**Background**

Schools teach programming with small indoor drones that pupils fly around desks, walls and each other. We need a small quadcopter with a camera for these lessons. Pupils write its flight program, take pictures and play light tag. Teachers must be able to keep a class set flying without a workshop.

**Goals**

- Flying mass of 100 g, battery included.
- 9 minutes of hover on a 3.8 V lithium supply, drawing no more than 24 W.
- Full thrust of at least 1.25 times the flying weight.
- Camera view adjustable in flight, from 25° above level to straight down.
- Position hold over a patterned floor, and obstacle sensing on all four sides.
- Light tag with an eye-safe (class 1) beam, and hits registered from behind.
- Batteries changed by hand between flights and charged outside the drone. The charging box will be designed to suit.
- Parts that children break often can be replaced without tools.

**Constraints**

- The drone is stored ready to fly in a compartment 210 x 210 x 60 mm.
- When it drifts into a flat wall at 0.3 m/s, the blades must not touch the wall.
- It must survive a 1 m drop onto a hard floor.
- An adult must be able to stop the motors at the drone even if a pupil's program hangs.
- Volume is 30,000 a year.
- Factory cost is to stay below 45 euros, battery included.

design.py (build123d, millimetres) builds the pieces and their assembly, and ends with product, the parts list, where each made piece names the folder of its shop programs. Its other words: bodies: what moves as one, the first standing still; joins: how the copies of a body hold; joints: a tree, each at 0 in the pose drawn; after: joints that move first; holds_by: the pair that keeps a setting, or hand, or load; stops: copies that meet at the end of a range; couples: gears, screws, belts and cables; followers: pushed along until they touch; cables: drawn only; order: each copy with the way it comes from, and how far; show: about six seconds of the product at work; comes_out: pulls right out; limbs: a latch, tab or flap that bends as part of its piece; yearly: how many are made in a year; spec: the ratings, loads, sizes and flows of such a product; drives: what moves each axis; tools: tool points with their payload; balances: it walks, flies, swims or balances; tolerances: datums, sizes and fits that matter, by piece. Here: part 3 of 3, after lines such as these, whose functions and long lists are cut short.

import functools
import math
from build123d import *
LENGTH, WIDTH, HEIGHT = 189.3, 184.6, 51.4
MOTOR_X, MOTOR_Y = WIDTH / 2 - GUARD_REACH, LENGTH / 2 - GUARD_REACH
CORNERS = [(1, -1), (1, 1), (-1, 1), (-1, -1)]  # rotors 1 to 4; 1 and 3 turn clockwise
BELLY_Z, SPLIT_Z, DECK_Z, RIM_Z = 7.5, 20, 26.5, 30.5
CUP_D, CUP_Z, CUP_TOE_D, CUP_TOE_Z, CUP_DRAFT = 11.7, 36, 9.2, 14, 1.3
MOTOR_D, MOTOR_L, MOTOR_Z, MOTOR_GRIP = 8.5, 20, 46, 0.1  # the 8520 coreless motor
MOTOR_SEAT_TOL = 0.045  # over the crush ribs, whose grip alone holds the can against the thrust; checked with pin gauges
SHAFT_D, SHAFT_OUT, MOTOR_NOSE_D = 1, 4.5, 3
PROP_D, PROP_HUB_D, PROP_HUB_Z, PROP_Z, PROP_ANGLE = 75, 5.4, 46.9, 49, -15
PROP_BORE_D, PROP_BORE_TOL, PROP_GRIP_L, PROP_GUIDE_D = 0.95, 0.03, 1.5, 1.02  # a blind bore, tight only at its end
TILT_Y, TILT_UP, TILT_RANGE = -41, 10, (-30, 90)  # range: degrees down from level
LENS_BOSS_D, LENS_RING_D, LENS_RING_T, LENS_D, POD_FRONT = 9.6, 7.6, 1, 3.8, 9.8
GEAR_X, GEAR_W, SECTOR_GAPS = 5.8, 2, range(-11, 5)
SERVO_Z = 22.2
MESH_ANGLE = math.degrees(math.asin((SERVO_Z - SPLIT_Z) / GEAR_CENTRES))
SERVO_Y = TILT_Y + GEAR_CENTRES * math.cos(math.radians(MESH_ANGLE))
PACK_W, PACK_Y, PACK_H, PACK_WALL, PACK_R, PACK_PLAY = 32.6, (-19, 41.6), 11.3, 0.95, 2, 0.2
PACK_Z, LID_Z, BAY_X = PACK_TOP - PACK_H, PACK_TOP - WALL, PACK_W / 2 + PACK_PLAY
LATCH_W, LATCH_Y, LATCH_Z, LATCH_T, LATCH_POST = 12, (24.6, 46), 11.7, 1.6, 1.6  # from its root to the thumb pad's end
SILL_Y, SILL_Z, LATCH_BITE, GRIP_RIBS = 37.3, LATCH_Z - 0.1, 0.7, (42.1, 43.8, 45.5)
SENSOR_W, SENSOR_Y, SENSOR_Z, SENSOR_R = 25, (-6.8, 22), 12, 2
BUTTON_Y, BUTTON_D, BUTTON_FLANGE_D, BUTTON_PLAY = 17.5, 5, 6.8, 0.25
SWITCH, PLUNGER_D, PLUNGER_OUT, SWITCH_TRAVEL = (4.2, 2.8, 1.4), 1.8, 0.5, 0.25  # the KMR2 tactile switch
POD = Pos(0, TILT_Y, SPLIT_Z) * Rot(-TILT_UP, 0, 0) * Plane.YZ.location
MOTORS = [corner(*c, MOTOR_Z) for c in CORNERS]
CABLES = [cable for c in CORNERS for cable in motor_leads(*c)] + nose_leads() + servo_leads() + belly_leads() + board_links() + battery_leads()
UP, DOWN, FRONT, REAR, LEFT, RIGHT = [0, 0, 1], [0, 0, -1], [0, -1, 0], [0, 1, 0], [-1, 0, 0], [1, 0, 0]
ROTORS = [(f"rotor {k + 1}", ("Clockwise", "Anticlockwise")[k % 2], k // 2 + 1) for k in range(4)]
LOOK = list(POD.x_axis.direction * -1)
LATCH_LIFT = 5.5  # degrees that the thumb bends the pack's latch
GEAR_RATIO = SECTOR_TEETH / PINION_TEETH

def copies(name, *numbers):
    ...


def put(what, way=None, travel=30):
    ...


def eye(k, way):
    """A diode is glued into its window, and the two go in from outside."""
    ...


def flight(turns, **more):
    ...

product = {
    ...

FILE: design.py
    "joints": [
        *[{"name": name, "type": "hinge", "on": "airframe", "moves": name, "at": list(at.position), "axis": UP} for (name, _, _), at in zip(ROTORS, MOTORS)],
        {"name": "camera tilt", "type": "hinge", "on": "airframe", "moves": "camera", "at": [0, TILT_Y, SPLIT_Z], "axis": RIGHT, "range": [a + TILT_UP for a in TILT_RANGE]},  # moulded stops lie 2 degrees beyond
        {"name": "servo shaft", "type": "hinge", "on": "airframe", "moves": "servo shaft", "at": [GEAR_X, SERVO_Y, SERVO_Z], "axis": RIGHT},
        {"name": "button", "type": "slide", "on": "airframe", "moves": "button", "at": [0, BUTTON_Y, BELLY_Z], "axis": UP, "range": [0, BUTTON_PLAY + SWITCH_TRAVEL], "holds_by": "hand"},
        {"name": "plunger", "type": "slide", "on": "airframe", "moves": "plunger", "at": [0, BUTTON_Y, SENSOR_Z], "axis": UP, "range": [0, SWITCH_TRAVEL], "holds_by": ["Power switch plunger-1", "Power switch body-1"]},  # the switch's dome returns it
        {"name": "battery", "type": "slide", "on": "airframe", "moves": "battery", "at": [0, PACK_Y[0], LID_Z], "axis": REAR, "range": [0, 64], "comes_out": True,
         "holds_by": ["latch", "Belly cover-1"], "after": {"latch": LATCH_LIFT}},
    ],
    "limbs": [{"name": "latch", "of": "Battery tray-1", "at": [0, LATCH_Y[0], LATCH_Z + LATCH_T / 2], "axis": RIGHT, "range": [0, LATCH_LIFT],
               "box": [[-LATCH_W / 2 - 0.3, LATCH_Y[0], SILL_Z - LATCH_BITE - 0.3], [LATCH_W / 2 + 0.3, LATCH_Y[1] + 0.3, LATCH_Z + LATCH_T + 0.3]]}],
    "followers": [{"joint": "plunger", "between": ["Power switch plunger-1", "Power button-1"], "toward": -1}],
    "stops": [
        {"joint": "battery", "at": 0, "between": ["Battery tray-1", "Belly cover-1"]},
        {"joint": "button", "at": 0, "between": ["Power button-1", "Belly cover-1"]},
        {"joint": "plunger", "at": SWITCH_TRAVEL, "between": ["Power switch plunger-1", "Power switch body-1"]},
    ],
    "couples": [{"follows": "servo shaft", "drive": "camera tilt", "ratio": -GEAR_RATIO, "between": ["Pinion-1", "Camera housing right-1"]}],
    "drives": [
        # 0.9 mN m an ampere, 0.6 ohm. Hover: 16,000 rpm, 1.6 mN m, 1.8 A, 1.9 W of heat. With 3.8 V on the motor: 21,000 rpm, 2.7 mN m, 3 A,
        # 1.7 times the weight; 1.4 times with the drop in pack and leads
        *[{"joint": name, "by": [f"{hand} motor can-{k}", f"{hand} motor shaft-{k}"], "rated": 0.0018, "peak": 0.0027, "speed": 21000 * 6} for name, hand, k in ROTORS],
        {"joint": "camera tilt", "by": ["Tilt servo case-1", "Tilt servo output-1"], "rated": 0.0027, "peak": 0.008, "speed": 300},
    ],
    "tools": [{"on": "Lens ring-1", "at": list((POD * Pos(-POD_FRONT, 0, 0)).position), "payload_kg": 0}],
    "balances": True,
    "tolerances": {
        **{f"{hand} propeller": {"features": [{"at": [0, 0, MOTOR_Z + SHAFT_OUT - PROP_Z - PROP_GRIP_L / 2], "size": [-PROP_BORE_TOL, PROP_BORE_TOL]}]} for _, hand, _ in ROTORS[:2]},  # the bore's grip alone carries torque and thrust
        "Frame": {"features": [{"at": [sx * MOTOR_X, sy * MOTOR_Y, (MOTOR_Z - MOTOR_L + CUP_Z) / 2], "d": MOTOR_D - MOTOR_GRIP, "size": [-MOTOR_SEAT_TOL, MOTOR_SEAT_TOL]} for sx, sy in CORNERS]},
    },
    # Rails:
    #   VBAT, 3.8 V from the pack through the blade plug and its leads to J1, 6.2 A in hover and 13 A at most: four motors, converter, VAUX
    #   VAUX, 3.8 V and 0.3 A through the switch Q8, on only with the converter: servo, colour lamps
    #   +3V0, 0.5 A at most from a 3 A step-down converter: controller, sensors, video module, cameras, laser, infrared emitters
    #   The converter holds it down to 3.04 V; full throttle on a nearly empty pack (3.5 V, 35 milliohm, 9.5 A) leaves 3.17 V
    # Rotors 1 to 4: a 25 V 60 A transistor each (Q1 to Q4), a 3 A flyback diode and a shunt with its amplifier (U10 to U13, 0.2 V an ampere), by which the controller cuts a blocked rotor; sockets P1 to P4
    # Tilt servo with its potentiometer (a controller pulse, three wires): J2. Laser (Q6, two wires in the only four-pole plug): J5. Nose camera: J3
    # Infrared pairs (Q5 pulses all emitters): nose receiver to J4, nose emitter to J9, flank and tail diodes to the sensor board's J2 to J7
    # Sensor board (flow camera, ranger, power switch): flat cable to J6, pin 1 to pin 13. Antenna: coaxial lead to J7
    # Hit receiver Q7 with its amplifier Q10, inertial sensor, barometer and colour lamps sit on the main board
    # Stop: the button trips the motor timer's break input at once; held for 2 s, it makes U8 cut the converter, whatever the program does
    "cables": CABLES,
    "order": [
        put("Frame-1"),
        *[put([f"{hand} motor can-{k}", f"{hand} motor shaft-{k}"], UP) for _, hand, k in ROTORS],
        put(copies("Foot", 1, 2, 3, 4), DOWN, 10),
        *eye(0, FRONT),
        *eye(1, FRONT),
        {"group": "camera", "steps": [
            put("Camera housing right-1"),
            put("Camera module-1", LEFT, 10),
            put("Laser module-1", LEFT, 10),
            put("Camera housing left-1", LEFT, 15),
            put("Screw-1", LEFT, 15),
            put("Lens ring-1", LOOK, 6),
        ]},
        {"group": "servo", "steps": [put(["Tilt servo case-1", "Tilt servo output-1"]), put("Pinion-1", RIGHT, 8)]},
        {"group": "tilt unit", "steps": [put("@camera"), put("@servo", [0, 1, math.tan(math.radians(MESH_ANGLE))], 8)]},  # meshed in a fixture, with servo and camera both at 10 degrees up
        put("@tilt unit", DOWN),
        put("Servo bracket-1", DOWN),
        put(copies("Screw", 2, 3), DOWN),
        {"group": "sensor board", "steps": [put("Sensor board-1"), put("Flow camera-1", DOWN, 6), put(["Power switch body-1", "Power switch plunger-1"], DOWN, 6)]},
        {"group": "belly", "steps": [
            put("Belly cover-1"),
            put("Warning label-1", DOWN, 10),
            *eye(2, RIGHT),
            *eye(3, RIGHT),
            *eye(4, LEFT),
            *eye(5, LEFT),
            *eye(6, REAR),
            *eye(7, REAR),
            put("Power button-1", UP, 20),
            put("@sensor board", UP, 20),
            put(copies("Board screw", 5, 6), UP, 20),
        ]},
        put("@belly", DOWN),
        put(copies("Screw", 4, 5, 6, 7), DOWN),
        {"group": "main board", "steps": [
            put("Main board-1"),
            put(["Video module-1", "Barometer-1"], UP, 6),
            put("Gap pad-1", UP, 6),
            put("Shield-1", UP, 6),  # soldered by iron, after the reflow
            put(["Thermal tape-1", "Barometer foam-1"], UP, 6),
            put("Heat spreader-1", UP, 6),
            put(copies("Grommet", 1, 2, 3, 4), UP, 6),
        ]},
        put("Battery plug-1", UP, 15),  # it hangs on the main board by its leads
        put("@main board", UP),
        put(copies("Board screw", 1, 2, 3, 4), UP, 15),
        {"group": "top", "steps": [put("Top shell-1"), put("Antenna-1", DOWN, 15), put("Tail window-1", UP, 10)]},
        put("@top", UP),
        {"group": "battery", "steps": [put("Battery tray-1"), put("Battery socket-1", UP, 12), put("Cell-1", UP, 15), put("Battery lid-1", UP, 10)]},
        put("@battery", REAR, 70),
        put(copies("Guard", 1, 2, 3, 4), UP),
        put([f"{hand} propeller-{k}" for _, hand, k in ROTORS], UP, 10),
    ],
    "show": [
        {"light": True, "seconds": 0.4},
        {"move": flight(4, **{"camera tilt": TILT_RANGE[0] + TILT_UP}), "seconds": 1.2, "steady": True},
        {"move": flight(14, **{"camera tilt": TILT_RANGE[1] + TILT_UP}), "seconds": 2.4, "steady": True},
        {"move": flight(22, **{"camera tilt": 0}), "seconds": 2, "steady": True},
    ],
    "spec": {"size": [WIDTH, LENGTH, HEIGHT], "grams": 100, "volts": 3.8, "watts": 24, "run_hours": 0.15},
}
